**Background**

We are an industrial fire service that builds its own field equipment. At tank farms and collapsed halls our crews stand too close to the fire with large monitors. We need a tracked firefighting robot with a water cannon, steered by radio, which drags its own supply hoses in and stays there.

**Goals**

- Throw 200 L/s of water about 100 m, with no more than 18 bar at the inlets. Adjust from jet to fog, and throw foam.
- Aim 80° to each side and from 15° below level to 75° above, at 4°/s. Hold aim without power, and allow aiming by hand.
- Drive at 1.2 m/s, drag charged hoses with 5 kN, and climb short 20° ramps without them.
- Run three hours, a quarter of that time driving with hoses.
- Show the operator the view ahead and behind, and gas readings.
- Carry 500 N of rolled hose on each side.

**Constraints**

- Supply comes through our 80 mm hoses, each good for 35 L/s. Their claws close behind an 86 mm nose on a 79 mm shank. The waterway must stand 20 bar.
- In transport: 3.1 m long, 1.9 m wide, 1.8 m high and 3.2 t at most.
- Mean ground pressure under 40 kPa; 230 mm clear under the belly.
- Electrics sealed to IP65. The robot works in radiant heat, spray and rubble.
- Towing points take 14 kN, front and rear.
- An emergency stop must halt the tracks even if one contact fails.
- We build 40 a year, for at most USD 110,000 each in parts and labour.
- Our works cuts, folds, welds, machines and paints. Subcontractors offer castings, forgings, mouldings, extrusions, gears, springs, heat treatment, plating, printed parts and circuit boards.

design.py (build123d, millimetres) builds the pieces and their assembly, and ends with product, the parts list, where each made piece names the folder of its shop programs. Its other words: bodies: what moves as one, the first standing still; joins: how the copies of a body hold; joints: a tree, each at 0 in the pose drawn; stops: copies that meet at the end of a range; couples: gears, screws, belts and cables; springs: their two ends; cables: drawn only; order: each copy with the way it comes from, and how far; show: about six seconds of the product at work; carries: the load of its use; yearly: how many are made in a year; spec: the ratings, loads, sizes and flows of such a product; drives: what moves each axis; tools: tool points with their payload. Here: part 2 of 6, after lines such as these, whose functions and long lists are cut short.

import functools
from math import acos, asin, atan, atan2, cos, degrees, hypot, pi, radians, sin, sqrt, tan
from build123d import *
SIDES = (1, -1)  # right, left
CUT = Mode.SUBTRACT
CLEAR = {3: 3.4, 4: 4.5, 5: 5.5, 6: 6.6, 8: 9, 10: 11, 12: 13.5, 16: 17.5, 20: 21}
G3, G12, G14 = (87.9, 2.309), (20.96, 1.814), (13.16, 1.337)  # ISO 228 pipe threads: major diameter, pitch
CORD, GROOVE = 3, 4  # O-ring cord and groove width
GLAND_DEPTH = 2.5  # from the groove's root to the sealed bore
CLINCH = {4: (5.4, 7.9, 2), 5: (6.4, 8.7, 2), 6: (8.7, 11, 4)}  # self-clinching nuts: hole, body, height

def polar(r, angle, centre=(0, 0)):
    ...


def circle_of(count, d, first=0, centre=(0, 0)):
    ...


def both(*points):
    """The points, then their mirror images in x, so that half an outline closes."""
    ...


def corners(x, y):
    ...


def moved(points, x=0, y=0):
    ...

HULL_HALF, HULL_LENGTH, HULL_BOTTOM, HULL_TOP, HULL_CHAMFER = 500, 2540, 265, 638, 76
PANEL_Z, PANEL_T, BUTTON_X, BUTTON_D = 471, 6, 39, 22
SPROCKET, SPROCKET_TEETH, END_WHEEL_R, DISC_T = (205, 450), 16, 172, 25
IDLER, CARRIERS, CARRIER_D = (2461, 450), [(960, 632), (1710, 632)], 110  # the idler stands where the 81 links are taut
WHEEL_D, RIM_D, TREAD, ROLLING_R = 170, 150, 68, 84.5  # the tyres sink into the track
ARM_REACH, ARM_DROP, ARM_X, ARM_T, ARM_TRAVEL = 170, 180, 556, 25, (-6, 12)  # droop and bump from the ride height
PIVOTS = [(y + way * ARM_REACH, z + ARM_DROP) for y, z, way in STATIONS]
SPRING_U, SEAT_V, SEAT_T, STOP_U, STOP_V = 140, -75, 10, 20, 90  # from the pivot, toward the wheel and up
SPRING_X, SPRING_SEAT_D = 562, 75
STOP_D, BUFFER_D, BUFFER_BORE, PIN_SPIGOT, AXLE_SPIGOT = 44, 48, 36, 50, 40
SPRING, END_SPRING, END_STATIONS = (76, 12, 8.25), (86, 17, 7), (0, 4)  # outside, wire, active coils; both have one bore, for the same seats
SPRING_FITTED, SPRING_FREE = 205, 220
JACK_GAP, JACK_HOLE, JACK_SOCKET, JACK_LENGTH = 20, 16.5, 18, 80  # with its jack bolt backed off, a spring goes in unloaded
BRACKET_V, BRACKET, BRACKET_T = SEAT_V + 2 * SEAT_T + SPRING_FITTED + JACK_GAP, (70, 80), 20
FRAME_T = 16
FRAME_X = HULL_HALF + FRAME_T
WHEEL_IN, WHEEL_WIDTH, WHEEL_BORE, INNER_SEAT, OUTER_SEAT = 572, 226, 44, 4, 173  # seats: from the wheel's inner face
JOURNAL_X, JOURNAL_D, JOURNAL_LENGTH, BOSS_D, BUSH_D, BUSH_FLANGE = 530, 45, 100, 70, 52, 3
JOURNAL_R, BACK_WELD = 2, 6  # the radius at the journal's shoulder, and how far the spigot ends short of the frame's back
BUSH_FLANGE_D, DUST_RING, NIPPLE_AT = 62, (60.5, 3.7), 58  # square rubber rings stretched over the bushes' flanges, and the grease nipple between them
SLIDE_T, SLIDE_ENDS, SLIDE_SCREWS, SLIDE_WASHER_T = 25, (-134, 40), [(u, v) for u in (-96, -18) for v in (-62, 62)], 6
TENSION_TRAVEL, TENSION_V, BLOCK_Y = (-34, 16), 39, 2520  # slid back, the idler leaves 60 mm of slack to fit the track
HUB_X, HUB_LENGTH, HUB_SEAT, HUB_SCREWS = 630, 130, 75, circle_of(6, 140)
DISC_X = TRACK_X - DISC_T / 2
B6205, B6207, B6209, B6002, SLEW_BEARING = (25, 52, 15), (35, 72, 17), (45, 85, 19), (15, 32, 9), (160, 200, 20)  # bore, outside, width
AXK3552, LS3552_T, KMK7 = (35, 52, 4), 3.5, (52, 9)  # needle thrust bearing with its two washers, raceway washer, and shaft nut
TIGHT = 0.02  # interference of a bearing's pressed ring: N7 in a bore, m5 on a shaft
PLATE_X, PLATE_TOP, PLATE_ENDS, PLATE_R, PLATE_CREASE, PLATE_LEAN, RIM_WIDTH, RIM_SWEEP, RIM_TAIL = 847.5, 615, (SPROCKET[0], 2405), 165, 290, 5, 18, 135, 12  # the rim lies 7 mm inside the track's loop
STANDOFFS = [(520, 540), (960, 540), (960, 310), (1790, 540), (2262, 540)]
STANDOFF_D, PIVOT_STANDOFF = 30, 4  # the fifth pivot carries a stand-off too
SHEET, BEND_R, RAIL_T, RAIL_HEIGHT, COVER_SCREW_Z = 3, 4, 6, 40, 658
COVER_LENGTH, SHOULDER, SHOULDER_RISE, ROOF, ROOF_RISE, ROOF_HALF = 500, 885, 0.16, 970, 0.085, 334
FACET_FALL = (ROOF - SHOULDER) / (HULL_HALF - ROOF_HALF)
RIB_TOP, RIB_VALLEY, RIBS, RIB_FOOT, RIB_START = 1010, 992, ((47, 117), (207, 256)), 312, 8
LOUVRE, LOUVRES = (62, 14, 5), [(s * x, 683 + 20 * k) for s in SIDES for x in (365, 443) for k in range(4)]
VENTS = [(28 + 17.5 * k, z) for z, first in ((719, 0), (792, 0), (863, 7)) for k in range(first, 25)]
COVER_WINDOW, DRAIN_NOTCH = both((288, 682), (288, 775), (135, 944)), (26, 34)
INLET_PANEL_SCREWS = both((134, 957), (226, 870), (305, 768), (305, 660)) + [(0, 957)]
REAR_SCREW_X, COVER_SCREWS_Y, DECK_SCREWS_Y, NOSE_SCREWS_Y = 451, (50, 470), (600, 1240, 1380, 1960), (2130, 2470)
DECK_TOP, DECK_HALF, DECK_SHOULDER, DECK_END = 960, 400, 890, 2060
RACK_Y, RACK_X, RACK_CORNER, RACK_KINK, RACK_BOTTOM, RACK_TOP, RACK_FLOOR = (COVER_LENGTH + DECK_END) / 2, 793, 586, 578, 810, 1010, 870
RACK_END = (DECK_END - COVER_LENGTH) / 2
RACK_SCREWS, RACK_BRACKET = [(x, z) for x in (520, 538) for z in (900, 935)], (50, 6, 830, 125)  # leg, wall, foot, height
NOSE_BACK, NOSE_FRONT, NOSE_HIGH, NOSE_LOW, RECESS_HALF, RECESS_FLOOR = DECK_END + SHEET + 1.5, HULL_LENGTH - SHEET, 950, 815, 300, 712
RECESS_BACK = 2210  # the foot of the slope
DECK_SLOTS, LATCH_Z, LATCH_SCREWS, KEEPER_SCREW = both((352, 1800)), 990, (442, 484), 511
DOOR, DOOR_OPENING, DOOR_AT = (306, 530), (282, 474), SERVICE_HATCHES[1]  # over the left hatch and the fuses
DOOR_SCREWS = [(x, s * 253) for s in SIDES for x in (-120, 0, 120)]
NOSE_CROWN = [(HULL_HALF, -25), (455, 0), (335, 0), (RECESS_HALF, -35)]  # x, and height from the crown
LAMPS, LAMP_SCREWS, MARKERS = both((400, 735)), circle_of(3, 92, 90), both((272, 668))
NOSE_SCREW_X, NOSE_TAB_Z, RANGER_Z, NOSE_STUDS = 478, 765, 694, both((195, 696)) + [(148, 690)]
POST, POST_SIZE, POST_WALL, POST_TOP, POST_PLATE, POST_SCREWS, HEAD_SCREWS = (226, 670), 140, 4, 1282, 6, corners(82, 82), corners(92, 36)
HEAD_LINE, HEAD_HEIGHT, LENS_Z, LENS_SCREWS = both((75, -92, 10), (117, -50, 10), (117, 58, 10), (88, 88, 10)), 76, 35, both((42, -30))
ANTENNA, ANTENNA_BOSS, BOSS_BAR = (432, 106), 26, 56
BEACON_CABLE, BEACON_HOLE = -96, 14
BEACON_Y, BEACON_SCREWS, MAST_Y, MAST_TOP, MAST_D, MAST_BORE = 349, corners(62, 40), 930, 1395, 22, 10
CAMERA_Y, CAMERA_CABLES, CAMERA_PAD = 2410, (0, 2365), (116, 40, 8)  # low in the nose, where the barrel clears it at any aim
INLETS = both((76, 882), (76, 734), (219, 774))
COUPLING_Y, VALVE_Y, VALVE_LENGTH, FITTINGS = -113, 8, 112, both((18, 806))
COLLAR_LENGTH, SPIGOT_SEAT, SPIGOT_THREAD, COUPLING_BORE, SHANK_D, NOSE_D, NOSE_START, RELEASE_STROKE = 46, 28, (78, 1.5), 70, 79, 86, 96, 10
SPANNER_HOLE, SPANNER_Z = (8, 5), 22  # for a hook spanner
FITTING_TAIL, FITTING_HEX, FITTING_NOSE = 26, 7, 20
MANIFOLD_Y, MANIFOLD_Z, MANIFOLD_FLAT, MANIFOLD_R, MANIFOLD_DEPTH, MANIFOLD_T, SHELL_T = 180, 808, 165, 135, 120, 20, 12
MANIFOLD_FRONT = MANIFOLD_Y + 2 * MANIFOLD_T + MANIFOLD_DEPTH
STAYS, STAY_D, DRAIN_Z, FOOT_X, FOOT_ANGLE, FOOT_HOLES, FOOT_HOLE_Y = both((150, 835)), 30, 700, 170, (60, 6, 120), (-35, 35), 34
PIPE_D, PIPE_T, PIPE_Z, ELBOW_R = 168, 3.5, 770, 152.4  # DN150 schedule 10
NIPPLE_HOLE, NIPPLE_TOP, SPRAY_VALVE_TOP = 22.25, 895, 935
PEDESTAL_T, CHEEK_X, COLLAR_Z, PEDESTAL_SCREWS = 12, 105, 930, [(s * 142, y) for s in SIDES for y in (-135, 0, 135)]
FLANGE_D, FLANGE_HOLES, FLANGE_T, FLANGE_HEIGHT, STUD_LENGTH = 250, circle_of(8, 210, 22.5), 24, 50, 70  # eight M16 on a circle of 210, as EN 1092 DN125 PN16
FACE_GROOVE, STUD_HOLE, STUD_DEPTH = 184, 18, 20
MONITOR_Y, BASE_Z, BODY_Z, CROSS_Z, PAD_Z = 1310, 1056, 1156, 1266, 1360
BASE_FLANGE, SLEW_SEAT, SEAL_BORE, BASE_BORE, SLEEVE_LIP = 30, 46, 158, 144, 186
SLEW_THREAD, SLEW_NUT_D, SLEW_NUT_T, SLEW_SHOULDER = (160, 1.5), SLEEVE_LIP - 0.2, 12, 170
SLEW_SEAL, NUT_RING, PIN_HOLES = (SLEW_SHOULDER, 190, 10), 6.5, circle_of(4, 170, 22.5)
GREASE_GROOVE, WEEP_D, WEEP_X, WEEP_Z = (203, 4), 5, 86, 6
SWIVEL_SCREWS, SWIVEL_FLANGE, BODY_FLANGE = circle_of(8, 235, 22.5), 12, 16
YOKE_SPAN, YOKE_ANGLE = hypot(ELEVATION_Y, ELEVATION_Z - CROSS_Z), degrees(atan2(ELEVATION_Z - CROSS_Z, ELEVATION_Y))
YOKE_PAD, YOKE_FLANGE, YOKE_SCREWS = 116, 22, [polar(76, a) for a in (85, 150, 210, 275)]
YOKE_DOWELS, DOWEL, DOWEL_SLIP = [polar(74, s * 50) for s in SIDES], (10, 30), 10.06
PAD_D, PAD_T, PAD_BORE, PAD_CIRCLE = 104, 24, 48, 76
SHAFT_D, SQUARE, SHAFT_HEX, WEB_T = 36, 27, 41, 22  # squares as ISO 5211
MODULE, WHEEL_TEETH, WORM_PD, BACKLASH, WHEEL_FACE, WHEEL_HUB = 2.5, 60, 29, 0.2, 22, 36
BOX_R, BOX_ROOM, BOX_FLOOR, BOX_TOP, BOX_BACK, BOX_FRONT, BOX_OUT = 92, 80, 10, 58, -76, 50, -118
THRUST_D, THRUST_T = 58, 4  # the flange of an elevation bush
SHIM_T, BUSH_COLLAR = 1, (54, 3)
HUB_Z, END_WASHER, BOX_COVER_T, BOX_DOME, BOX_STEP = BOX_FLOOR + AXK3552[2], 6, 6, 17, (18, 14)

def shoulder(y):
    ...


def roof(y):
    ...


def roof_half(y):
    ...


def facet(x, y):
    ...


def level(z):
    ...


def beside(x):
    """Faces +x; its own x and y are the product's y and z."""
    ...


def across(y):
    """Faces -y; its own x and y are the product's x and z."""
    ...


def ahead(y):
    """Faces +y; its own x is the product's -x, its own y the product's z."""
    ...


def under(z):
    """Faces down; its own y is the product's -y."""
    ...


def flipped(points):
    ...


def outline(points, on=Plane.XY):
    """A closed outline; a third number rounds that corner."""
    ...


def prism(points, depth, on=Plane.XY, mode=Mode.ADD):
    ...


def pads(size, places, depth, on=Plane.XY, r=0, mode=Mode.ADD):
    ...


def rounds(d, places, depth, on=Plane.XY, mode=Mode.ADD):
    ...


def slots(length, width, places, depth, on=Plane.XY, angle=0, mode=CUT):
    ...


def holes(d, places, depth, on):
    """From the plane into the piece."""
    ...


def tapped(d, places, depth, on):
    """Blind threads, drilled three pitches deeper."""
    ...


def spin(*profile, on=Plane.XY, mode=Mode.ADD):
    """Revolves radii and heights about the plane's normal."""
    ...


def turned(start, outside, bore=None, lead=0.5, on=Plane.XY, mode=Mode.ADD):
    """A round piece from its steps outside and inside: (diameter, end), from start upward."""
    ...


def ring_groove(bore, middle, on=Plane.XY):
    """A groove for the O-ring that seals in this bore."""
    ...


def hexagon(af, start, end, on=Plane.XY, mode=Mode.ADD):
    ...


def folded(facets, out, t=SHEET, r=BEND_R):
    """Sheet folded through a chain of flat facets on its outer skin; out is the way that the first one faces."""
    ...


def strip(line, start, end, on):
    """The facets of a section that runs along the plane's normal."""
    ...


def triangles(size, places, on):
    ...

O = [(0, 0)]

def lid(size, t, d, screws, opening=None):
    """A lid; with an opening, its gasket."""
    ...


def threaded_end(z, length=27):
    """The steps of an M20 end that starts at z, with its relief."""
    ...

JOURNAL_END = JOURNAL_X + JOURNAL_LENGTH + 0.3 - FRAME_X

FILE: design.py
def make_pivot_pin():
    shoulder_z, r = JOURNAL_X - FRAME_X, JOURNAL_D / 2 - 0.06
    with BuildPart() as p:
        turned(BACK_WELD - FRAME_T, [(PIN_SPIGOT, 0), (BOSS_D, shoulder_z), (2 * r, JOURNAL_END), *threaded_end(JOURNAL_END, 33)], lead=1)
        fillet(p.edges().filter_by(GeomType.CIRCLE).filter_by(lambda edge: abs(edge.radius - r) < 1e-3).sort_by(Axis.Z)[0], JOURNAL_R)
    return p.part


BUFFER_X, BUFFER_LENGTH = ARM_X - ARM_T / 2 - 2, ARM_T + 4


def make_stop_pin():
    with BuildPart() as p:
        turned(-FRAME_T, [(AXLE_SPIGOT, 0), (STOP_D, BUFFER_X - FRAME_X), (BUFFER_BORE - 0.1, BUFFER_X + BUFFER_LENGTH - FRAME_X)])
    return p.part


def make_stop_buffer():
    with BuildPart() as p:
        turned(0, [(BUFFER_D, BUFFER_LENGTH)], [(BUFFER_BORE, BUFFER_LENGTH)], 1)
    return p.part


def washer(d, bore, t):
    with BuildPart() as p:
        rounds(d, O, t)
        holes(bore, O, t, level(t))
    return p.part


def make_pivot_washer():
    return washer(BOSS_D, CLEAR[20], 6)


def make_idler_washer():
    return washer(46, CLEAR[20], 6)


def make_wheel_arm():
    """The pivot is the origin, the wheel lies toward +x, and z is up"""
    face, stop_r, stop_angle = across(-ARM_T / 2), hypot(STOP_U, STOP_V), degrees(atan2(STOP_V, STOP_U))
    with BuildPart() as p:
        prism([(-62, -26, 44), (ARM_REACH - 18, -ARM_DROP - 58, 34), (ARM_REACH + 56, -ARM_DROP - 8, 34), (SPRING_U + 38, SEAT_V), (SPRING_U - 42, SEAT_V, 4), (62, 10, 30), (94, 114, 40), (-30, 148, 40)], -ARM_T, face)
        holes(BOSS_D + 0.2, O, ARM_T, face)
        holes(AXLE_SPIGOT + 0.2, [(ARM_REACH, -ARM_DROP)], ARM_T, face)
        middle, half = stop_angle - sum(ARM_TRAVEL) / 2, radians((ARM_TRAVEL[1] - ARM_TRAVEL[0]) / 2)
        slots(2 * stop_r * sin(half) + BUFFER_D, BUFFER_D + 3, [polar(stop_r * cos(half), middle)], -ARM_T, face, middle + 90)
    return p.part


def make_arm_boss():
    with BuildPart() as p:
        turned(BUSH_FLANGE, [(BOSS_D, JOURNAL_LENGTH - BUSH_FLANGE)], [(BUSH_D, JOURNAL_LENGTH - BUSH_FLANGE)])
        holes(6, [(0, NIPPLE_AT)], BOSS_D / 2, beside(BOSS_D / 2))
    return p.part


def make_arm_bush():
    with BuildPart() as p:
        turned(0, [(BUSH_FLANGE_D, BUSH_FLANGE), (BUSH_D + 0.05, 33)], [(JOURNAL_D, 33)])
        spin((0, 0), (JOURNAL_D / 2 + JOURNAL_R, 0), (JOURNAL_D / 2, JOURNAL_R), (0, JOURNAL_R), mode=CUT)
    return p.part


def make_dust_ring():
    bore, side = DUST_RING
    with BuildPart() as p:
        turned(-side / 2, [(bore + 2 * side, side / 2)], [(bore, side / 2)], 0)
    return p.part


def make_grease_nipple():
    with BuildPart() as p:
        spin((0, -5.5), (3, -5.5), (3, 3), (2, 4), (2, 6), (3.25, 7.5), (2, 10), (0, 10))
        hexagon(7, 0, 3)
    return p.part


def stub_axle(start, plate):
    """Welded through a plate that begins at start; z runs from the wheel's inner face."""
    end = OUTER_SEAT + B6205[2] - 0.2
    with BuildPart() as p:
        turned(start, [(AXLE_SPIGOT, start + plate), (46, INNER_SEAT), (B6207[0], INNER_SEAT + B6207[2] + 1), (33, OUTER_SEAT), (B6205[0], end), *threaded_end(end)])
    return p.part


def make_wheel_axle():
    return stub_axle(ARM_X - ARM_T / 2 - WHEEL_IN, ARM_T)


def make_carrier_axle():
    return stub_axle(HULL_HALF - WHEEL_IN, FRAME_T)


def twin_wheel(d, waist):
    """Two treads that straddle the track's guide lugs."""
    seat = INNER_SEAT + B6207[2]
    with BuildPart() as p:
        turned(0, [(d, WHEEL_WIDTH)], [(B6207[1] - TIGHT, seat), (60, seat + 4), (WHEEL_BORE, OUTER_SEAT), (B6205[1] - TIGHT, WHEEL_WIDTH)], 1)
        turned(TREAD, [(d + 2, WHEEL_WIDTH - TREAD)], [(waist, WHEEL_WIDTH - TREAD)], 0, mode=CUT)
    return p.part


def make_road_wheel():
    return twin_wheel(RIM_D, 84)


def make_carrier_roller():
    return twin_wheel(CARRIER_D, 64)


def make_tyre():
    with BuildPart() as p:
        spin((RIM_D / 2 + 0.05, 1), (WHEEL_D / 2, 1, 4), (WHEEL_D / 2, TREAD - 1, 4), (RIM_D / 2 + 0.05, TREAD - 1))
    return p.part


def hub_cap(d, seat):
    with BuildPart() as p:
        turned(-14, [(seat + 0.04, 0), (d, 5)], [(seat - 12, 0), (0, 5)], 1)
    return p.part


def make_wheel_cap():
    return hub_cap(120, B6205[1])


def make_carrier_cap():
    return hub_cap(74, B6205[1])


def make_idler_cap():
    return hub_cap(96, B6207[1])


def make_spring():
    return bar(SPRING[0], SPRING_FITTED, SPRING[1])


def make_end_spring():
    return bar(END_SPRING[0], SPRING_FITTED, END_SPRING[1])


def make_spring_seat():
    outside, spigot = SPRING_SEAT_D / 2, END_SPRING[0] / 2 - END_SPRING[1] - 0.5
    with BuildPart() as p:
        spin((0, 0), (outside, 0), (outside, SEAT_T), (spigot, SEAT_T), (spigot, SEAT_T + 6), (18, SEAT_T + 20), (0, SEAT_T + 20))
    return p.part


def make_upper_seat():
    with BuildPart() as p:
        add(make_spring_seat())
        holes(JACK_HOLE, O, JACK_SOCKET, under(0))
    return p.part


def angle_bar(leg, wall, length):
    """Along z, centred; its corner lies on the axis."""
    with BuildPart() as p:
        prism([(0, 0), (leg, 0), (leg, wall), (wall, wall), (wall, leg), (0, leg)], length, level(-length / 2))
    return p.part


def make_spring_bracket():
    """A shelf of flat bar, welded on above and below"""
    with BuildPart() as p:
        pads(BRACKET, [(BRACKET[0] / 2, 0)], -BRACKET_T, across(0))
        holes(16, [(SPRING_X - FRAME_X, 0)], BRACKET_T, across(0))
    return p.part


def make_idler_slide():
    with BuildPart() as p:
        pads((SLIDE_ENDS[1] - SLIDE_ENDS[0], 176), [(sum(SLIDE_ENDS) / 2, 0)], SLIDE_T, r=12)
        holes(50.2, O, SLIDE_T, level(SLIDE_T))
        slots(18 + TENSION_TRAVEL[1] - TENSION_TRAVEL[0], 18, moved(SLIDE_SCREWS, -sum(TENSION_TRAVEL) / 2), SLIDE_T)
        tapped(12, [(TENSION_V, SLIDE_T / 2)], 50, beside(SLIDE_ENDS[1]))
    return p.part


def make_tension_block():
    with BuildPart() as p:
        pads((20, 60), [(10, 0)], 30)
        holes(CLEAR[12], [(0, SLIDE_T / 2)], 20, beside(20))
    return p.part


def make_idler_axle():
    end, start = HUB_SEAT + B6207[2] - 0.2, FRAME_X - HUB_X
    with BuildPart() as p:
        turned(start, [(50, start + SLIDE_T), (57, INNER_SEAT), (B6209[0], INNER_SEAT + B6209[2] + 1), (43, HUB_SEAT), (B6207[0], end), *threaded_end(end, 33)])
    return p.part


def make_idler_hub():
    seat, flange = INNER_SEAT + B6209[2], DISC_X - HUB_X
    with BuildPart() as p:
        turned(0, [(110, flange - 16), (170, flange), (109.8, HUB_LENGTH)], [(B6209[1] - TIGHT, seat), (64, HUB_SEAT), (B6207[1] - TIGHT, HUB_LENGTH)], 1)
        holes(12, HUB_SCREWS, 16, level(flange))
    return p.part


def make_idler_disc():
    with BuildPart() as p:
        rounds(2 * END_WHEEL_R, O, DISC_T)
        holes(110.2, O, DISC_T, level(DISC_T))
        holes(CLEAR[12], HUB_SCREWS, DISC_T, level(DISC_T))
        holes(56, circle_of(6, 236, 30), DISC_T, level(DISC_T))
    return p.part


PLATE_SCREWS = STANDOFFS + [PIVOTS[PIVOT_STANDOFF]]
PIVOT_NUT_X = JOURNAL_X + JOURNAL_LENGTH + 6.3


def make_plate_standoff():
    with BuildPart() as p:
        turned(HULL_HALF, [(STANDOFF_D, PLATE_X - SHEET)], lead=1)
        tapped(8, O, 18, level(PLATE_X - SHEET))
    return p.part


def make_pivot_standoff():
    with BuildPart() as p:
        turned(PIVOT_NUT_X, [(STANDOFF_D, PLATE_X - SHEET)], lead=1)
        tapped(8, O, 18, level(PLATE_X - SHEET))
        tapped(20, O, 30, under(PIVOT_NUT_X))
        holes(8, [(0, PIVOT_NUT_X + 60)], STANDOFF_D, beside(STANDOFF_D / 2))
    return p.part


def side_plate(side):
    """The outer face lies at x = 0; below the crease the skirt leans in."""
    rear, front, lean = PLATE_ENDS[0] - 65, PLATE_ENDS[1] + 65, tan(radians(PLATE_LEAN))
    skirt = [(rear, PLATE_CREASE), (325, 168), (592, 168), (692, 228), (1650, 228), (1728, 168), (2360, 168), (front, PLATE_CREASE)]
    upper = [(0, rear, PLATE_CREASE), (0, front, PLATE_CREASE), (0, front, PLATE_CREASE + 4), (0, rear, PLATE_CREASE + 4)]
    with BuildPart() as p:
        folded([upper, [(-side * lean * (PLATE_CREASE - z), y, z) for y, z in skirt]], (side, 0, 0))
        ends = [[polar(PLATE_R, 90 + way * (RIM_SWEEP + 5) * k / 2, (y, PLATE_TOP - PLATE_R)) for k in range(3)] for y, way in zip(PLATE_ENDS, SIDES)]
        with BuildSketch(Plane.YZ):
            with BuildLine():
                for end in ends:
                    ThreePointArc(end)
                Line(ends[0][0], ends[1][0])
                Polyline(ends[0][2], upper[3][1:], upper[2][1:], ends[1][2])
            make_face()
        extrude(amount=SHEET, dir=(-side, 0, 0))
        rounds(CLEAR[8], PLATE_SCREWS, -side * SHEET, Plane.YZ, CUT)
    return p.part


def make_right_side_plate():
    return side_plate(1)


def make_left_side_plate():
    return side_plate(-1)


def make_plate_rim():
    with BuildPart() as p:
        with BuildLine(Plane.YZ) as path:
            Line(*((y, PLATE_TOP - SHEET / 2) for y in PLATE_ENDS))
            for y, way in zip(PLATE_ENDS, SIDES):
                arc = [polar(PLATE_R - SHEET / 2, 90 + way * RIM_SWEEP * k / 2, (y, PLATE_TOP - PLATE_R)) for k in range(3)]
                ThreePointArc(arc)
                Line(arc[2], polar(RIM_TAIL, 90 + way * (RIM_SWEEP + 90), arc[2]))
        wire = path.wire()
        with BuildSketch(Plane(wire @ 0, (1, 0, 0), wire % 0)):
            Rectangle(RIM_WIDTH, SHEET)
        sweep(path=wire)
    return p.part


# Covers


def make_cover_face():
    length, width, height = LOUVRE
    with BuildPart() as hood:
        prism([(-length / 2, 0), (length / 2, 0), (length / 2 - height, height), (height - length / 2, height)], width, across(width / 2))
        prism([(-width / 2, 0), (width / 2, 0), (-width / 2, height)], length, beside(-length / 2), Mode.INTERSECT)
    with BuildPart() as p:
        prism(both((DRAIN_NOTCH[0] / 2, HULL_TOP + DRAIN_NOTCH[1]), (DRAIN_NOTCH[0] / 2, HULL_TOP), (HULL_HALF, HULL_TOP), (HULL_HALF, SHOULDER), (ROOF_HALF, ROOF)), SHEET)
        prism(COVER_WINDOW, SHEET, mode=CUT)
        add([Pos(*at, SHEET) * hood.part for at in LOUVRES])
        add([Pos(*at, 0) * hood.part for at in LOUVRES], mode=CUT)
        holes(CLINCH[5][0], INLET_PANEL_SCREWS, SHEET, level(SHEET))
        holes(CLEAR[6], both((REAR_SCREW_X, COVER_SCREW_Z)), SHEET, level(SHEET))
    return p.part


def make_inlet_panel():
    with BuildPart() as p:
        prism(both((DRAIN_NOTCH[0] / 2, HULL_TOP + DRAIN_NOTCH[1]), (DRAIN_NOTCH[0] / 2, HULL_TOP + 1), (317, HULL_TOP + 1), (317, 776), (150, ROOF - 1)), SHEET)
        holes(104, INLETS, SHEET, level(SHEET))
        holes(CLEAR[16], FITTINGS, SHEET, level(SHEET))
        holes(CLEAR[5], INLET_PANEL_SCREWS, SHEET, level(SHEET))
    return p.part


def cover_side(side):
    ends, seam = (SHEET, COVER_LENGTH - SHEET - 0.5), 1.2
    edge = [(side * HULL_HALF, y, shoulder(y)) for y in ends]
    wall = Plane((side * HULL_HALF, 0, 0), (0, 1, 0), (1, 0, 0))
    with BuildPart() as p:
        folded([[*edge, *((side * HULL_HALF, y, HULL_TOP) for y in ends[::-1])], [*edge, *((side * (roof_half(y) + seam), y, facet(roof_half(y) + seam, y)) for y in ends[::-1])]], (side, 0, 0))
        slots(56, 7, VENTS, -side * SHEET, wall, 90)
        rounds(CLEAR[6], [(y, COVER_SCREW_Z) for y in COVER_SCREWS_Y], -side * SHEET, wall, CUT)
        holes(26, O, SHEET, Plane((side * ANTENNA[0], ANTENNA[1], facet(*ANTENNA)), z_dir=(side * FACET_FALL, -SHOULDER_RISE, 1)))
    return p.part


def make_right_cover_side():
    return cover_side(1)


def make_left_cover_side():
    return cover_side(-1)


def roof_form(inset, reach=60):
    """All that lies under the roof's skin, or so far inside it: a sloping plane with four ribs that run out into it."""
    low, step, run = ROOF - 40, RIB_TOP - RIB_VALLEY, (RIB_FOOT - RIBS[1][1]) / (RIB_TOP - ROOF)
    crest, trough, lean = 9 - inset, 6 + inset, inset * tan(pi / 8)
    top, valley = RIB_TOP - inset, RIB_VALLEY - inset
    edge = RIBS[1][1] - inset * tan(atan(1 / run) / 2)
    section = [p for x0, x1 in RIBS for p in ((x0 + lean - step, valley, trough), (x0 + lean, top, crest), (x1 - lean, top, crest), (x1 - lean + step, valley, trough))][:-2]
    with BuildPart() as p:
        prism(both(*section, (edge, top, crest), (edge + run * (top - low), low)), -COVER_LENGTH - 2 * reach, across(-reach))
        start = RIB_START + inset * sqrt(2)
        prism([(start - 40, low), (start + 60, ROOF + 60), (-2 * reach, ROOF + 60), (-2 * reach, low)], 2 * HULL_HALF, beside(-HULL_HALF), CUT)
        drop = inset * hypot(1, ROOF_RISE)
        prism([(-reach, low), (COVER_LENGTH + reach, low), (COVER_LENGTH + reach, roof(COVER_LENGTH + reach) - drop), (-reach, roof(-reach) - drop)], 2 * HULL_HALF, beside(-HULL_HALF))
    return p.part


ROOF_LINE = both(*((roof_half(y), y) for y in (SHEET, COVER_LENGTH - SHEET)))


def make_cover_roof():
    with BuildPart() as p:
        add(roof_form(0))
        add(roof_form(SHEET), mode=CUT)
        prism(ROOF_LINE, 100, level(ROOF - 20), Mode.INTERSECT)
        holes(CLINCH[6][0], moved(BEACON_SCREWS, 0, BEACON_Y), 20, level(RIB_TOP))
        holes(BEACON_HOLE, [(BEACON_CABLE, BEACON_Y)], 20, level(RIB_TOP))
    return p.part


def make_cover_front():
    y = COVER_LENGTH - SHEET
    with BuildPart() as p:
        prism(both((HULL_HALF, DECK_SHOULDER - 10), (HULL_HALF, shoulder(y)), (roof_half(y), roof(y))), SHEET)
        slots(28, 10, [(-200 - 24 * k, 984) for k in range(5)], SHEET, angle=90)
    return p.part


BOSS_SLOPE, BOSS_TURN = degrees(atan(hypot(FACET_FALL, SHOULDER_RISE))), degrees(atan2(SHOULDER_RISE, FACET_FALL))


def make_antenna_boss():
    with BuildPart() as p:
        rounds(BOSS_BAR, O, -60, level(ANTENNA_BOSS))
        split(bisect_by=Plane.XY.rotated((0, BOSS_SLOPE, 0)))
        holes(16, O, 60, level(ANTENNA_BOSS))
    return p.part


DECK_CABLES, DECK_HOLE, POST_CABLE, POST_HOLE, MAST_HOLE, DECK_SEAM = (135, 1130), 36, (0, 40), 20, MAST_D + 8, 1


def deck(start, end):
    """The deck parts at the monitor, so that either half comes off with the monitor in place."""
    with BuildPart() as p:
        folded(strip(both((HULL_HALF, HULL_TOP), (HULL_HALF, DECK_SHOULDER), (DECK_HALF, DECK_TOP)), -start, -end, Plane.XZ), (1, 0, 0))
        holes(FLANGE_D + 12, [(0, MONITOR_Y)], SHEET, level(DECK_TOP))
        holes(CLEAR[6], [(y, COVER_SCREW_Z) for y in DECK_SCREWS_Y if start < y < end], 2 * HULL_HALF, beside(HULL_HALF))
    return p.part


def make_front_deck():
    with BuildPart() as p:
        add(deck(MONITOR_Y + DECK_SEAM / 2, DECK_END))
        slots(70, 12, DECK_SLOTS, -SHEET, level(DECK_TOP))
    return p.part


def make_rear_deck():
    top = level(DECK_TOP)
    with BuildPart() as p:
        add(deck(COVER_LENGTH, MONITOR_Y - DECK_SEAM / 2))
        holes(MAST_HOLE, [(0, MAST_Y)], SHEET, top)
        holes(DECK_HOLE, [DECK_CABLES, POST], SHEET, top)
        holes(CLINCH[6][0], moved(POST_SCREWS, *POST) + moved(DOOR_SCREWS, *DOOR_AT), SHEET, top)
        pads(DOOR_OPENING, [DOOR_AT], -SHEET, top, 10, CUT)
    return p.part


def make_deck_door():
    return lid(DOOR, SHEET, 6, DOOR_SCREWS)


def make_grommet(hole, plate, squeeze=0):
    with BuildPart() as p:
        turned(-plate - 2, [(hole + 2, -plate), (hole, 0), (hole + 8, 4)], [(hole - 8 - squeeze, 4)], 0)
    return p.part


def make_deck_rail():
    with BuildPart() as p:
        pads((2 * HULL_HALF, RACK_TOP - DECK_SHOULDER + 10), [(0, (RACK_TOP + DECK_SHOULDER - 10) / 2)], SHEET)
        triangles((60, 42), [(88 * (k - 4.5), DECK_TOP + 5) for k in range(10)], level(SHEET))
        for side in SIDES:
            prism([(side * 432, 945, 5), (side * 492, 945, 5), (side * 492, 903, 5)], SHEET, mode=CUT)
            holes(CLEAR[4], [(side * x, LATCH_Z) for x in LATCH_SCREWS], SHEET, level(SHEET))
    return p.part


def make_rack_latch():
    """Draws a rack's front end to the deck rail; x runs outward, and z stands off the rail."""
    inner, outer = LATCH_SCREWS
    with BuildPart() as p:
        pads((outer - inner + 14, 22), [((inner + outer) / 2, 0)], 7, r=3)
        prism([(inner - 9, 14), (inner - 9, 11), (inner + 8, 7), (outer + 4, 7), (outer + 4, 18, 4), (inner + 20, 18, 20)], 18, across(9))
        for length, width, mode in ((26, 16, Mode.ADD), (20, 10, CUT)):
            pads((length + outer - inner - 31, width), [(KEEPER_SCREW - 11, 0)], 3, level(8), width / 4, mode)
        holes(4, [(x, 0) for x in LATCH_SCREWS], 7, under(0))
    return p.part


def make_latch_keeper():
    with BuildPart() as p:
        pads((12, 20), [(KEEPER_SCREW, 0)], 7, r=2)
        pads((8, 8), [(KEEPER_SCREW + 0.5, 0)], 6, level(7), 2)
        holes(4, [(KEEPER_SCREW, 0)], 7, under(0))
    return p.part


def make_rack_bracket():
    leg, wall, _, height = RACK_BRACKET
    with BuildPart() as p:
        add(angle_bar(leg, wall, height))
        holes(6, RACK_BRACKET_HOLES, wall, across(0))
    return p.part


RACK_BRACKET_Z = RACK_BRACKET[2] + RACK_BRACKET[3] / 2
RACK_BRACKET_HOLES = [(x - HULL_HALF, s * (z - RACK_BRACKET_Z)) for x, z in RACK_SCREWS for s in SIDES]
RACK_LINE = [(HULL_HALF + SHEET, -RACK_END - SHEET), (RACK_KINK, -RACK_END - SHEET), (RACK_X, -RACK_CORNER)]
RACK_LINE += flipped(RACK_LINE[::-1])


def make_rack_wall():
    with BuildPart() as p:
        folded(strip(RACK_LINE, RACK_BOTTOM, RACK_TOP, Plane.XY), (0, -1, 0))
        for (a, b), count, pitch in zip(zip(RACK_LINE[1:], RACK_LINE[2:]), (2, 6, 2), (118, 185, 118)):
            way = (Vector(b) - Vector(a)).normalized()
            triangles((100, 82), [(pitch * (k - (count - 1) / 2), 912) for k in range(count)], Plane((Vector(a) + Vector(b)) / 2, way, (way.Y, -way.X, 0)))
        holes(CLEAR[6], RACK_SCREWS, 2 * (RACK_END + SHEET), across(-RACK_END - SHEET))
        holes(CLEAR[4], [(KEEPER_SCREW, LATCH_Z)], 2 * (RACK_END + SHEET), across(-RACK_END - SHEET))
    return p.part


def make_rack_floor():
    turn = atan2(RACK_LINE[2][1] - RACK_LINE[1][1], RACK_X - RACK_KINK)
    notch = RACK_BRACKET[0] + 6
    half = [(HULL_HALF + 1, notch - RACK_END), (HULL_HALF + notch, notch - RACK_END), (HULL_HALF + notch, -RACK_END), (RACK_KINK - SHEET * tan(turn / 2), -RACK_END, 6), (RACK_X - SHEET, SHEET * tan(pi / 4 - turn / 2) - RACK_CORNER, 6)]
    with BuildPart() as p:
        prism(half + [(x, -y, *r) for x, y, *r in half[::-1]], -SHEET)
        slots(110, 12, [(650, s * (210 + 50 * k)) for s in SIDES for k in range(3)], -SHEET)
    return p.part


def nose_shoulder(side):
    ends = ((NOSE_BACK, NOSE_HIGH), (NOSE_FRONT, NOSE_LOW))
    lines = [[(side * HULL_HALF, y, HULL_TOP) for y, _ in ends], *([(side * x, y, z + dz) for y, z in ends] for x, dz in NOSE_CROWN), [(side * RECESS_HALF, y, RECESS_FLOOR - 12) for y, _ in ends]]
    with BuildPart() as p:
        folded([a + b[::-1] for a, b in zip(lines, lines[1:])], (side, 0, 0))
        rounds(CLEAR[6], [(y, COVER_SCREW_Z) for y in NOSE_SCREWS_Y], -side * SHEET, beside(side * HULL_HALF), CUT)
    return p.part


def make_right_nose_shoulder():
    return nose_shoulder(1)


def make_left_nose_shoulder():
    return nose_shoulder(-1)


def make_nose_floor():
    with BuildPart() as p:
        folded(strip([(NOSE_FRONT, RECESS_FLOOR), (RECESS_BACK, RECESS_FLOOR), (NOSE_BACK + 2, 905)], -RECESS_HALF, RECESS_HALF, Plane.YZ), (0, 0, 1))
        holes(DECK_HOLE, [CAMERA_CABLES], SHEET, level(RECESS_FLOOR))
    return p.part


def make_nose_tab():
    with BuildPart() as p:
        pads((2 * (HULL_HALF - SHEET - NOSE_SCREW_X), 24), O, RAIL_T)
        holes(6, O, RAIL_T, level(RAIL_T))
    return p.part


NOSE_FRONT_SCREWS = both((NOSE_SCREW_X, COVER_SCREW_Z), (NOSE_SCREW_X, NOSE_TAB_Z))
RANGER_SCREWS = both((30, RANGER_Z - 6))

def make_nose_front():
    face = level(SHEET)
    with BuildPart() as p:
        prism(both((HULL_HALF, HULL_TOP), *((x, NOSE_LOW + dz) for x, dz in NOSE_CROWN), (RECESS_HALF, RECESS_FLOOR)), SHEET)
        holes(78, LAMPS, SHEET, face)
        holes(CLINCH[4][0], [at for lamp in LAMPS for at in moved(LAMP_SCREWS, *lamp)], SHEET, face)
        holes(BUTTON_D, MARKERS, SHEET, face)
        holes(8, [(-x, z) for x, z in NOSE_STUDS], SHEET, face)
        pads((42, 24), [(0, RANGER_Z - 6)], SHEET, r=2.5, mode=CUT)
        holes(CLEAR[4], RANGER_SCREWS, SHEET, face)
        holes(CLEAR[6], NOSE_FRONT_SCREWS, SHEET, face)
    return p.part


def make_head_lamp():
    with BuildPart() as p:
        turned(-70, [(76, 0), (102, 5), (80, 9)], [(0, 2), (66, 9)])
        holes(CLEAR[4], LAMP_SCREWS, 5, level(5))
        holes(18, circle_of(4, 34, 45), 8, level(2))  # the four diodes' reflectors
    return p.part


@functools.cache
def make_glass(d):
    with BuildPart() as p:
        rounds(d, O, 3)
    return p.part


def make_marker_lamp():
    with BuildPart() as p:
        spin((0, -24), (BUTTON_D / 2, -24), (BUTTON_D / 2, 0), (16, 0), (16, 4), (11, 9, 4), (0, 10))
    return p.part


def make_nose_sensor():
    with BuildPart() as p:
        turned(-16, [(8, 0), (13, 5)])
    return p.part


def make_range_sensor():
    with BuildPart() as p:
        pads((72, 26), O, -24, r=3)
        pads((41, 23), O, SHEET, r=2)
        holes(4, moved(RANGER_SCREWS, 0, 6 - RANGER_Z), 10, Plane.XY)
    return p.part


# Cameras, beacon, antennas


def make_camera_pad():
    """Welded onto the nose's floor; its top lies at z = 0"""
    with BuildPart() as p:
        pads(CAMERA_PAD[:2], [(0, LENS_SCREWS[0][1])], -CAMERA_PAD[2])
        holes(5, LENS_SCREWS, CAMERA_PAD[2], Plane.XY)
    return p.part


def make_post_foot():
    with BuildPart() as p:
        pads((190, 190), O, POST_PLATE, r=10)
        holes(DECK_HOLE + 14, O, POST_PLATE, level(POST_PLATE))
        holes(CLEAR[6], POST_SCREWS, POST_PLATE, level(POST_PLATE))
    return p.part


POST_LENGTH = POST_TOP - DECK_TOP - POST_PLATE


def make_camera_post():
    with BuildPart() as p:
        pads((POST_SIZE, POST_SIZE), O, POST_LENGTH, r=2 * POST_WALL)
        pads((POST_SIZE - 2 * POST_WALL,) * 2, O, POST_LENGTH, r=POST_WALL, mode=CUT)
    return p.part


def make_post_top():
    with BuildPart() as p:
        prism(HEAD_LINE, POST_PLATE)
        holes(POST_HOLE, [POST_CABLE], POST_PLATE, level(POST_PLATE))
        holes(4.8, HEAD_SCREWS, POST_PLATE, level(POST_PLATE))
        holes(5, LENS_SCREWS, POST_PLATE, level(POST_PLATE))
    return p.part


def make_camera_hood():
    wall, bevel = 3, 20
    with BuildPart() as p:
        for inset, mode in ((0, Mode.ADD), (wall, CUT)):
            plan = outline(HEAD_LINE) if not inset else offset(outline(HEAD_LINE), -inset, mode=Mode.PRIVATE)
            skin = outline(both((125, -1), (125, HEAD_HEIGHT - bevel - inset), (60, HEAD_HEIGHT - inset)), across(100))
            add(extrude(plan, HEAD_HEIGHT, dir=(0, 0, 1), mode=Mode.PRIVATE) & extrude(skin, 200, dir=(0, -1, 0), mode=Mode.PRIVATE), mode=mode)
        rounds(12, HEAD_SCREWS, HEAD_HEIGHT - 12.5)
        holes(3.4, HEAD_SCREWS, 16, under(0))
        slots(2 * LENS_Z + 63, 63, O, -20, across(-100), 90)
    return p.part


def make_rear_camera():
    """The front camera has the same housing"""
    with BuildPart() as p:
        turned(-15, [(62, 94), (70, 122)], [(0, 114), (54, 122)], 1, Plane((0, 0, LENS_Z), (1, 0, 0), (0, -1, 0)))
        pads((104, 30), [(0, LENS_SCREWS[0][1])], 6, r=4)
        holes(CLEAR[5], LENS_SCREWS, 6, level(6))
    return p.part


def make_beacon_base():
    with BuildPart() as p:
        pads((140, 100), O, 6, r=8)
        pads((108, 96), O, 34, level(6), 14)
        rounds(92, O, 45, level(40))
        hexagon(138, 85, 105)
        rounds(24, [(0, 23)], 132, beside(-66))
        rounds(28, [(0, 23)], 62, across(0))
        holes(16, [(0, 23)], 6, across(-62))
        rounds(38, [(0, 62)], 70, ahead(0))
        holes(CLEAR[6], BEACON_SCREWS, 6, level(6))
    return p.part


def make_beacon_lamp():
    with BuildPart() as p:
        spin((0, 105), (81, 105), (81, 113, 3), (60, 117), (41, 117), (39, 182, 12), (0, 184))
    return p.part


def make_beacon_dome():
    with BuildPart() as p:
        spin((54, 117), (58, 117), (57, 219, 42), (0, 219), (0, 215), (53, 215, 38))
    return p.part


def make_beacon_horn():
    with BuildPart() as p:
        spin((0, 70), (26, 70), (32, 110), (56, 150, 20), (57, 185), (54, 185), (50, 152), (18, 118), (12, 165), (0, 168), on=Plane((0, 0, 62), (1, 0, 0), (0, 1, 0)))
    return p.part


def make_rod_antenna():
    with BuildPart() as p:
        turned(-14, [(16, 0), (24, 6), (17, 60), (14, 483)], lead=1)
    return p.part


def make_whip_antenna():
    with BuildPart() as p:
        turned(-14, [(16, 0), (30, 6), (16, 22), (10, 95), (4, 335), (11, 385)], lead=0)
    return p.part


# Waterway

MANIFOLD_INLETS = moved(INLETS, 0, -MANIFOLD_Z)


def make_coupling():
    """Body of a male snap coupling for 80 mm hose; z runs back from the shoulder, and the tail is threaded G3."""
    with BuildPart() as p:
        turned(-24, [(G3[0], -5), (84, 0), (99, 36), (90, COLLAR_LENGTH)], [(COUPLING_BORE, SPIGOT_SEAT), (SPIGOT_THREAD[0] + 0.5, SPIGOT_SEAT + 4), (SPIGOT_THREAD[0], COLLAR_LENGTH)], 1)
        for a in range(45, 360, 90):
            holes(SPANNER_HOLE[0], O, SPANNER_HOLE[1], Plane((*polar(99 / 2, a), SPANNER_Z), z_dir=(*polar(1, a), 0)))
    return p.part


def make_coupling_spigot():
    """The hose's claws drop in behind its nose. It is screwed into the body for good, with the release ring on it."""
    mouth = VALVE_Y - COUPLING_Y
    with BuildPart() as p:
        turned(SPIGOT_SEAT, [(SPIGOT_THREAD[0], COLLAR_LENGTH + 4), (SHANK_D, NOSE_START), (NOSE_D, mouth)], [(COUPLING_BORE, mouth)])
        spin((NOSE_D / 2 - 3, mouth), (NOSE_D / 2, mouth - 5), (NOSE_D / 2, mouth), mode=CUT)
    return p.part


def make_release_ring():
    """Pushed toward the nose, its tapered end lifts the claws clear."""
    end, bore = NOSE_START - RELEASE_STROKE, SHANK_D / 2 + 0.2
    with BuildPart() as p:
        turned(COLLAR_LENGTH, [(96, 54), (88, 62), (92, 70), (NOSE_D, end)], [(2 * bore, end)])
        spin((bore + 1, end), (NOSE_D / 2, end - 4), (NOSE_D / 2, end), mode=CUT)
    return p.part


def make_check_valve():
    with BuildPart() as p:
        turned(0, [(104, VALVE_LENGTH)], [(G3[0], 26), (78, VALVE_LENGTH - 26), (G3[0], VALVE_LENGTH)], 1)
        pads((5, 80), O, 36, level(38))
    return p.part


STUB_Y = VALVE_Y + VALVE_LENGTH - 25


def make_inlet_stub():
    length = MANIFOLD_Y + MANIFOLD_T + 4 - STUB_Y
    with BuildPart() as p:
        turned(0, [(G3[0], 25), (84, 30), (88.5, length)], [(76, length)])
    return p.part


def manifold_plate(inlets, d):
    with BuildPart() as p:
        slots(2 * (MANIFOLD_FLAT + MANIFOLD_R + 8), 2 * (MANIFOLD_R + 8), O, MANIFOLD_T, mode=Mode.ADD)
        holes(d, inlets, MANIFOLD_T, level(MANIFOLD_T))
        holes(STAY_D + 0.3, moved(STAYS, 0, -MANIFOLD_Z), MANIFOLD_T, level(MANIFOLD_T))
    return p.part


def make_inlet_plate():
    with BuildPart() as p:
        add(manifold_plate(MANIFOLD_INLETS, 88.8))
        holes(G14[0], [(0, DRAIN_Z - MANIFOLD_Z)], MANIFOLD_T, level(MANIFOLD_T))
    return p.part


def make_outlet_plate():
    return manifold_plate([(0, PIPE_Z - MANIFOLD_Z)], PIPE_D + 0.4)


def make_manifold_shell():
    with BuildPart() as p:
        for r, mode in ((MANIFOLD_R, Mode.ADD), (MANIFOLD_R - SHELL_T, CUT)):
            slots(2 * (MANIFOLD_FLAT + r), 2 * r, O, MANIFOLD_DEPTH, mode=mode)
        split(bisect_by=Plane.YZ)
    return p.part


def bar(d, length, wall=0):
    with BuildPart() as p:
        turned(0, [(d, length)], [(d - 2 * wall, length)] if wall else None, 0)
    return p.part


def make_manifold_stay():
    return bar(STAY_D, MANIFOLD_FRONT - MANIFOLD_Y + 12)


def make_manifold_foot():
    with BuildPart() as p:
        add(angle_bar(*FOOT_ANGLE))
        holes(CLEAR[10], [(FOOT_HOLE_Y, u) for u in FOOT_HOLES], FOOT_ANGLE[1], across(0))
    return p.part


# The pipe parts at a flange ahead of the rear lid, so that manifold and lid come off while pedestal and monitor stay.
PIPE_START, PIPE_JOINT = MANIFOLD_FRONT - MANIFOLD_T, MONITOR_Y - ELBOW_R - FLANGE_HEIGHT
PIPE_LENGTH, RISER_LENGTH = PIPE_JOINT - FLANGE_HEIGHT - PIPE_START, BASE_Z - FLANGE_HEIGHT - PIPE_Z - ELBOW_R


def make_main_pipe():
    with BuildPart() as p:
        add(bar(PIPE_D, PIPE_LENGTH, PIPE_T))
        holes(NIPPLE_HOLE, [(0, MAST_Y - PIPE_START)], 20, ahead(PIPE_D / 2))
    return p.part


def make_elbow():  # ASME B16.9 short radius
    with BuildPart() as p:
        with BuildSketch():
            Circle(PIPE_D / 2)
            Circle(PIPE_D / 2 - PIPE_T, mode=CUT)
        revolve(axis=Axis((0, ELBOW_R, 0), (-1, 0, 0)), revolution_arc=90)
    return p.part


def make_riser():
    return bar(PIPE_D, RISER_LENGTH, PIPE_T)


def neck_flange(hole):
    """A welding-neck flange; its sealing face lies at z = 0."""
    bore = PIPE_D / 2 - PIPE_T
    with BuildPart() as p:
        spin((bore, 0), (FLANGE_D / 2 - 1, 0), (FLANGE_D / 2, -1), (FLANGE_D / 2, 1 - FLANGE_T), (FLANGE_D / 2 - 1, -FLANGE_T), (88, -FLANGE_T), (PIPE_D / 2, 8 - FLANGE_HEIGHT), (PIPE_D / 2, -FLANGE_HEIGHT), (bore, -FLANGE_HEIGHT))
        holes(hole, FLANGE_HOLES, FLANGE_T, Plane.XY)
    return p.part


def make_riser_flange():
    """The main pipe ends in another like it."""
    return neck_flange(STUD_HOLE)


def make_elbow_flange():
    with BuildPart() as p:
        add(neck_flange(16))
        turned(-GLAND_DEPTH, [(FACE_GROOVE, 0)], [(FACE_GROOVE - 2 * GROOVE, 0)], 0, mode=CUT)
    return p.part


def make_pedestal_base():
    with BuildPart() as p:
        pads((380, 340), O, PEDESTAL_T, r=15)
        holes(CLEAR[12], PEDESTAL_SCREWS, PEDESTAL_T, level(PEDESTAL_T))
    return p.part


CHEEK_HEIGHT = COLLAR_Z - HULL_TOP - PEDESTAL_T


def make_pedestal_cheek():
    with BuildPart() as p:
        prism(both((158, 0), (114, CHEEK_HEIGHT)), PEDESTAL_T, beside(0))
    return p.part


def make_pedestal_web():
    with BuildPart() as p:
        prism(both((CHEEK_X - 12, 0), (CHEEK_X, 12), (CHEEK_X, CHEEK_HEIGHT - 12), (CHEEK_X - 12, CHEEK_HEIGHT)), PEDESTAL_T, across(0))
    return p.part


def make_pedestal_collar():
    with BuildPart() as p:
        pads((260, 250), O, PEDESTAL_T, r=10)
        holes(PIPE_D + 0.4, O, PEDESTAL_T, level(PEDESTAL_T))
    return p.part


NIPPLE_Z = PIPE_Z + PIPE_D / 2 - 6


def make_spray_nipple():
    with BuildPart() as p:
        turned(NIPPLE_Z, [(MAST_D, NIPPLE_TOP - 18), (18, NIPPLE_TOP - 14), (G12[0], NIPPLE_TOP)])
        holes(MAST_BORE, O, NIPPLE_TOP - NIPPLE_Z, level(NIPPLE_TOP))
    return p.part


def make_spray_valve():
    with BuildPart() as p:
        turned(NIPPLE_TOP - 13, [(36, SPRAY_VALVE_TOP)], [(G12[0], NIPPLE_TOP), (12, SPRAY_VALVE_TOP - 13), (G12[0], SPRAY_VALVE_TOP)])
        rounds(22, [(0, 908)], 20, beside(12))
        pads((36, 40), [(0, 908)], 44, beside(30), 5)
    return p.part


def make_spray_mast():
    start = SPRAY_VALVE_TOP - 13
    with BuildPart() as p:
        turned(start, [(G12[0], start + 14), (18, start + 18), (MAST_D, MAST_TOP - 18), (18, MAST_TOP - 14), (G12[0], MAST_TOP)])
        holes(MAST_BORE, O, MAST_TOP - start, level(MAST_TOP))
    return p.part


def make_mast_socket():
    with BuildPart() as p:
        turned(-13, [(28, 36)], [(G12[0], 0), (14, 23), (G12[0], 36)], 1)
    return p.part


def make_spray_nozzle():
    with BuildPart() as p:
        turned(23, [(G12[0], 36), (32, 52), (24, 62), (42, 72), (30, 80), (44, 100)], [(12, 90), (24, 100)], 1)
    return p.part


def make_panel_fitting():
    """Bulkhead coupling for the gas module's test gas: one leads in, the other out."""
    with BuildPart() as p:
        turned(-FITTING_TAIL, [(16, FITTING_NOSE)], [(4, FITTING_NOSE)], 1)
        hexagon(24, 0, FITTING_HEX)
        holes(4, O, FITTING_HEX, level(FITTING_HEX))
    return p.part


def make_fitting_cap():
    with BuildPart() as p:
        turned(FITTING_HEX + 1, [(22, FITTING_NOSE + 3), (6, FITTING_NOSE + 6)], [(16, FITTING_NOSE), (0, FITTING_NOSE + 6)], 1)
    return p.part


def make_drain_valve():
    with BuildPart() as p:
        turned(-10, [(G14[0], 0), (24, 40), (12, 52)], [(0, 20), (6, 52)])
    return p.part


# Monitor: slewing joint

# The water lifts the turret with 39 kN: the sleeve's lip hands that to the two bearings, and these to the nut on the base.
# With the jet's 3.5 kN m and 10.5 kN that is like 150 kN of thrust; each crossed roller bearing alone stands 270 kN.
# They lie in grease between a lip seal below and the nut's O-ring above, each with its own nipple. What seeps past the swivel's O-ring leaves by two weep holes.
SLEW_TOP = SLEW_SEAT + 2 * SLEW_BEARING[2]  # from the base's underside
BASE_LAND, BASE_RING, BASE_TOP, SPOKE, BASE_HUB = SLEW_TOP + SLEW_NUT_T, SLEW_TOP + 22, SLEW_TOP + 32, 12, 52


def window(r0, r1, spoke, count, corner):
    """The openings between the spokes of a spider."""
    with BuildSketch() as s:
        Circle(r1)
        Circle(r0, mode=CUT)
        with PolarLocations(r1 / 2, count, 180 / count):
            Rectangle(r1 + 2, spoke, mode=CUT)
        fillet(s.vertices(), corner)
    return s.sketch


def make_monitor_base():
    with BuildPart() as p:
        turned(0, [(FLANGE_D, BASE_FLANGE), (SLEW_SHOULDER, SLEW_SEAT), (SLEW_BEARING[0] + TIGHT, SLEW_TOP - 2), (157, SLEW_TOP + 2), (SLEW_THREAD[0], BASE_LAND), (SEAL_BORE - 0.2, BASE_TOP)], [(0, BASE_FLANGE), (BASE_BORE, BASE_TOP)], 1)
        turned(0, [(FACE_GROOVE, GLAND_DEPTH)], [(FACE_GROOVE - 2 * GROOVE, GLAND_DEPTH)], 0, mode=CUT)
        ring_groove(SEAL_BORE, BASE_RING)
        extrude(window(BASE_HUB / 2, BASE_BORE / 2 - 1, SPOKE, 4, 7), BASE_FLANGE, mode=CUT)
        pads((SQUARE, SQUARE), O, BASE_FLANGE, mode=CUT)
        tapped(16, FLANGE_HOLES, STUD_DEPTH, under(0))
    return p.part


def make_slew_nut():
    with BuildPart() as p:
        turned(0, [(SLEW_SHOULDER, 1.5), (SLEW_NUT_D, SLEW_NUT_T)], [(SLEW_THREAD[0], SLEW_NUT_T)], 0)
        ring_groove(SLEEVE_LIP, NUT_RING)
        holes(6, PIN_HOLES, 7, level(SLEW_NUT_T))  # for a pin spanner
    return p.part


def make_slew_seal():
    """Its lip points out, so that old grease gets past and water does not"""
    inner, outer, width = SLEW_SEAL[0] / 2, SLEW_SEAL[1] / 2, SLEW_SEAL[2]
    with BuildPart() as p:
        spin((inner, 0), (inner + 2, 0), (inner + 3, width - 3), (outer - 3, width - 3), (outer - 3, 0), (outer, 0), (outer, width), (inner, width))
    return p.part


def make_slew_shim():
    """Picked from 0.7 to 1.3 thick, so that the body's spigot nips the bearings' split outer rings as its flange comes home"""
    return washer(SLEW_BEARING[1] - 0.4, SLEEVE_LIP + 2, SHIM_T)


SLEEVE_LENGTH, SLEEVE_D = BODY_Z - BASE_Z - BASE_FLANGE - 3, 218
GREASE_Z = [BASE_Z - BODY_Z + SLEW_SEAT + SLEW_BEARING[2] * k for k in (0.5, 1.5)]  # at each bearing's oil holes


def make_swivel_sleeve():
    groove, width = GREASE_GROOVE
    with BuildPart() as p:
        turned(-SLEEVE_LENGTH, [(SLEEVE_D, -SWIVEL_FLANGE), (252, 0)], [(SLEW_SEAL[1], SLEW_SEAL[2] - SLEEVE_LENGTH), (SLEEVE_LIP, BASE_Z + SLEW_SEAT - BODY_Z), (SLEW_BEARING[1] - TIGHT, 0)], 1)
        holes(8, SWIVEL_SCREWS, SWIVEL_FLANGE, Plane.XY)
        for z in GREASE_Z:
            rounds(groove, O, width, level(z - width / 2), CUT)
        holes(6, [(0, z) for z in GREASE_Z], 12, ahead(SLEEVE_D / 2))
    return p.part


def square_end(start, end):
    extrude(outline(corners(30, 30), level(start)) - outline(corners(SQUARE / 2 - 0.03, SQUARE / 2 - 0.03), level(start)), end - start, dir=(0, 0, 1), mode=CUT)


SHAFT_RING = -8  # from the pad
KINGPIN_TOP = PAD_Z - BASE_Z + HUB_Z + WHEEL_HUB - 0.5


def make_kingpin():
    pad = PAD_Z - BASE_Z
    with BuildPart() as p:
        turned(0.5, [(SHAFT_D - 0.06, KINGPIN_TOP)])
        square_end(0, BASE_FLANGE)
        square_end(pad + HUB_Z - SHIM_T, KINGPIN_TOP)
        ring_groove(SHAFT_D, pad + SHAFT_RING)
        tapped(16, O, 28, level(KINGPIN_TOP))
        tapped(16, O, 28, under(0.5))
    return p.part


def make_end_washer():
    return washer(54, CLEAR[16], END_WASHER)


def make_wheel_shim():
    """Picked from 0.6 to 1.4 thick, to centre the slew wheel on its worm"""
    with BuildPart() as p:
        rounds(50, O, SHIM_T)
        pads((SQUARE + 0.3, SQUARE + 0.3), O, SHIM_T, mode=CUT)
    return p.part


BUSH_RING = -9


def make_shaft_bush():
    """Its flange backs a thrust bearing"""
    with BuildPart() as p:
        turned(-20, [(PAD_BORE - 0.04, BOX_FLOOR - THRUST_T), (THRUST_D, BOX_FLOOR)], [(SHAFT_D, BOX_FLOOR)])
        ring_groove(PAD_BORE, BUSH_RING)
    return p.part


def thrust_ring(t):
    """A washer or the cage of a needle thrust bearing"""
    return washer(AXK3552[1], AXK3552[0] + 0.1, t)


def make_thrust_nut():
    outside, width = KMK7
    with BuildPart() as p:
        spin((AXK3552[0] / 2, 0), (outside / 2 - 4, 0), (outside / 2, 2), (outside / 2, width), (AXK3552[0] / 2, width))
        for a in range(0, 360, 90):
            pads((4, 5), [(outside / 2, 0)], width, Plane.XY.rotated((0, 0, a)), mode=CUT)
    return p.part


def make_kingpin_bush():
    """The gearbox's floor holds its collar down, so that it stays 3 mm clear of the fixed wheel's shim"""
    with BuildPart() as p:
        turned(-20, [(PAD_BORE - 0.04, -BUSH_COLLAR[1]), (BUSH_COLLAR[0], 0), (PAD_BORE - 0.04, BOX_FLOOR)], [(SHAFT_D, BOX_FLOOR)])
        ring_groove(PAD_BORE, BUSH_RING)
    return p.part


CROSS, BODY_TOP, BODY_SPIGOT = CROSS_Z - BODY_Z, PAD_Z - BODY_Z, BASE_Z + SLEW_TOP + SHIM_T - BODY_Z
CROSS_AXIS = Plane((0, 0, CROSS), (0, 1, 0), (1, 0, 0))
BODY_PORT_SCREWS, BODY_DOWELS = ([polar(hypot(x, y), degrees(atan2(y, x)) + YOKE_ANGLE) for x, y in places] for places in (YOKE_SCREWS, YOKE_DOWELS))
BODY_RELIEF, BODY_SEAL_TOP, SWIVEL_SEAT, DOWEL_DEPTH = BASE_Z + BASE_LAND - BODY_Z + 1, BASE_Z + BASE_TOP - BODY_Z + 2, BODY_FLANGE - 3, DOWEL[1] / 2 + 1
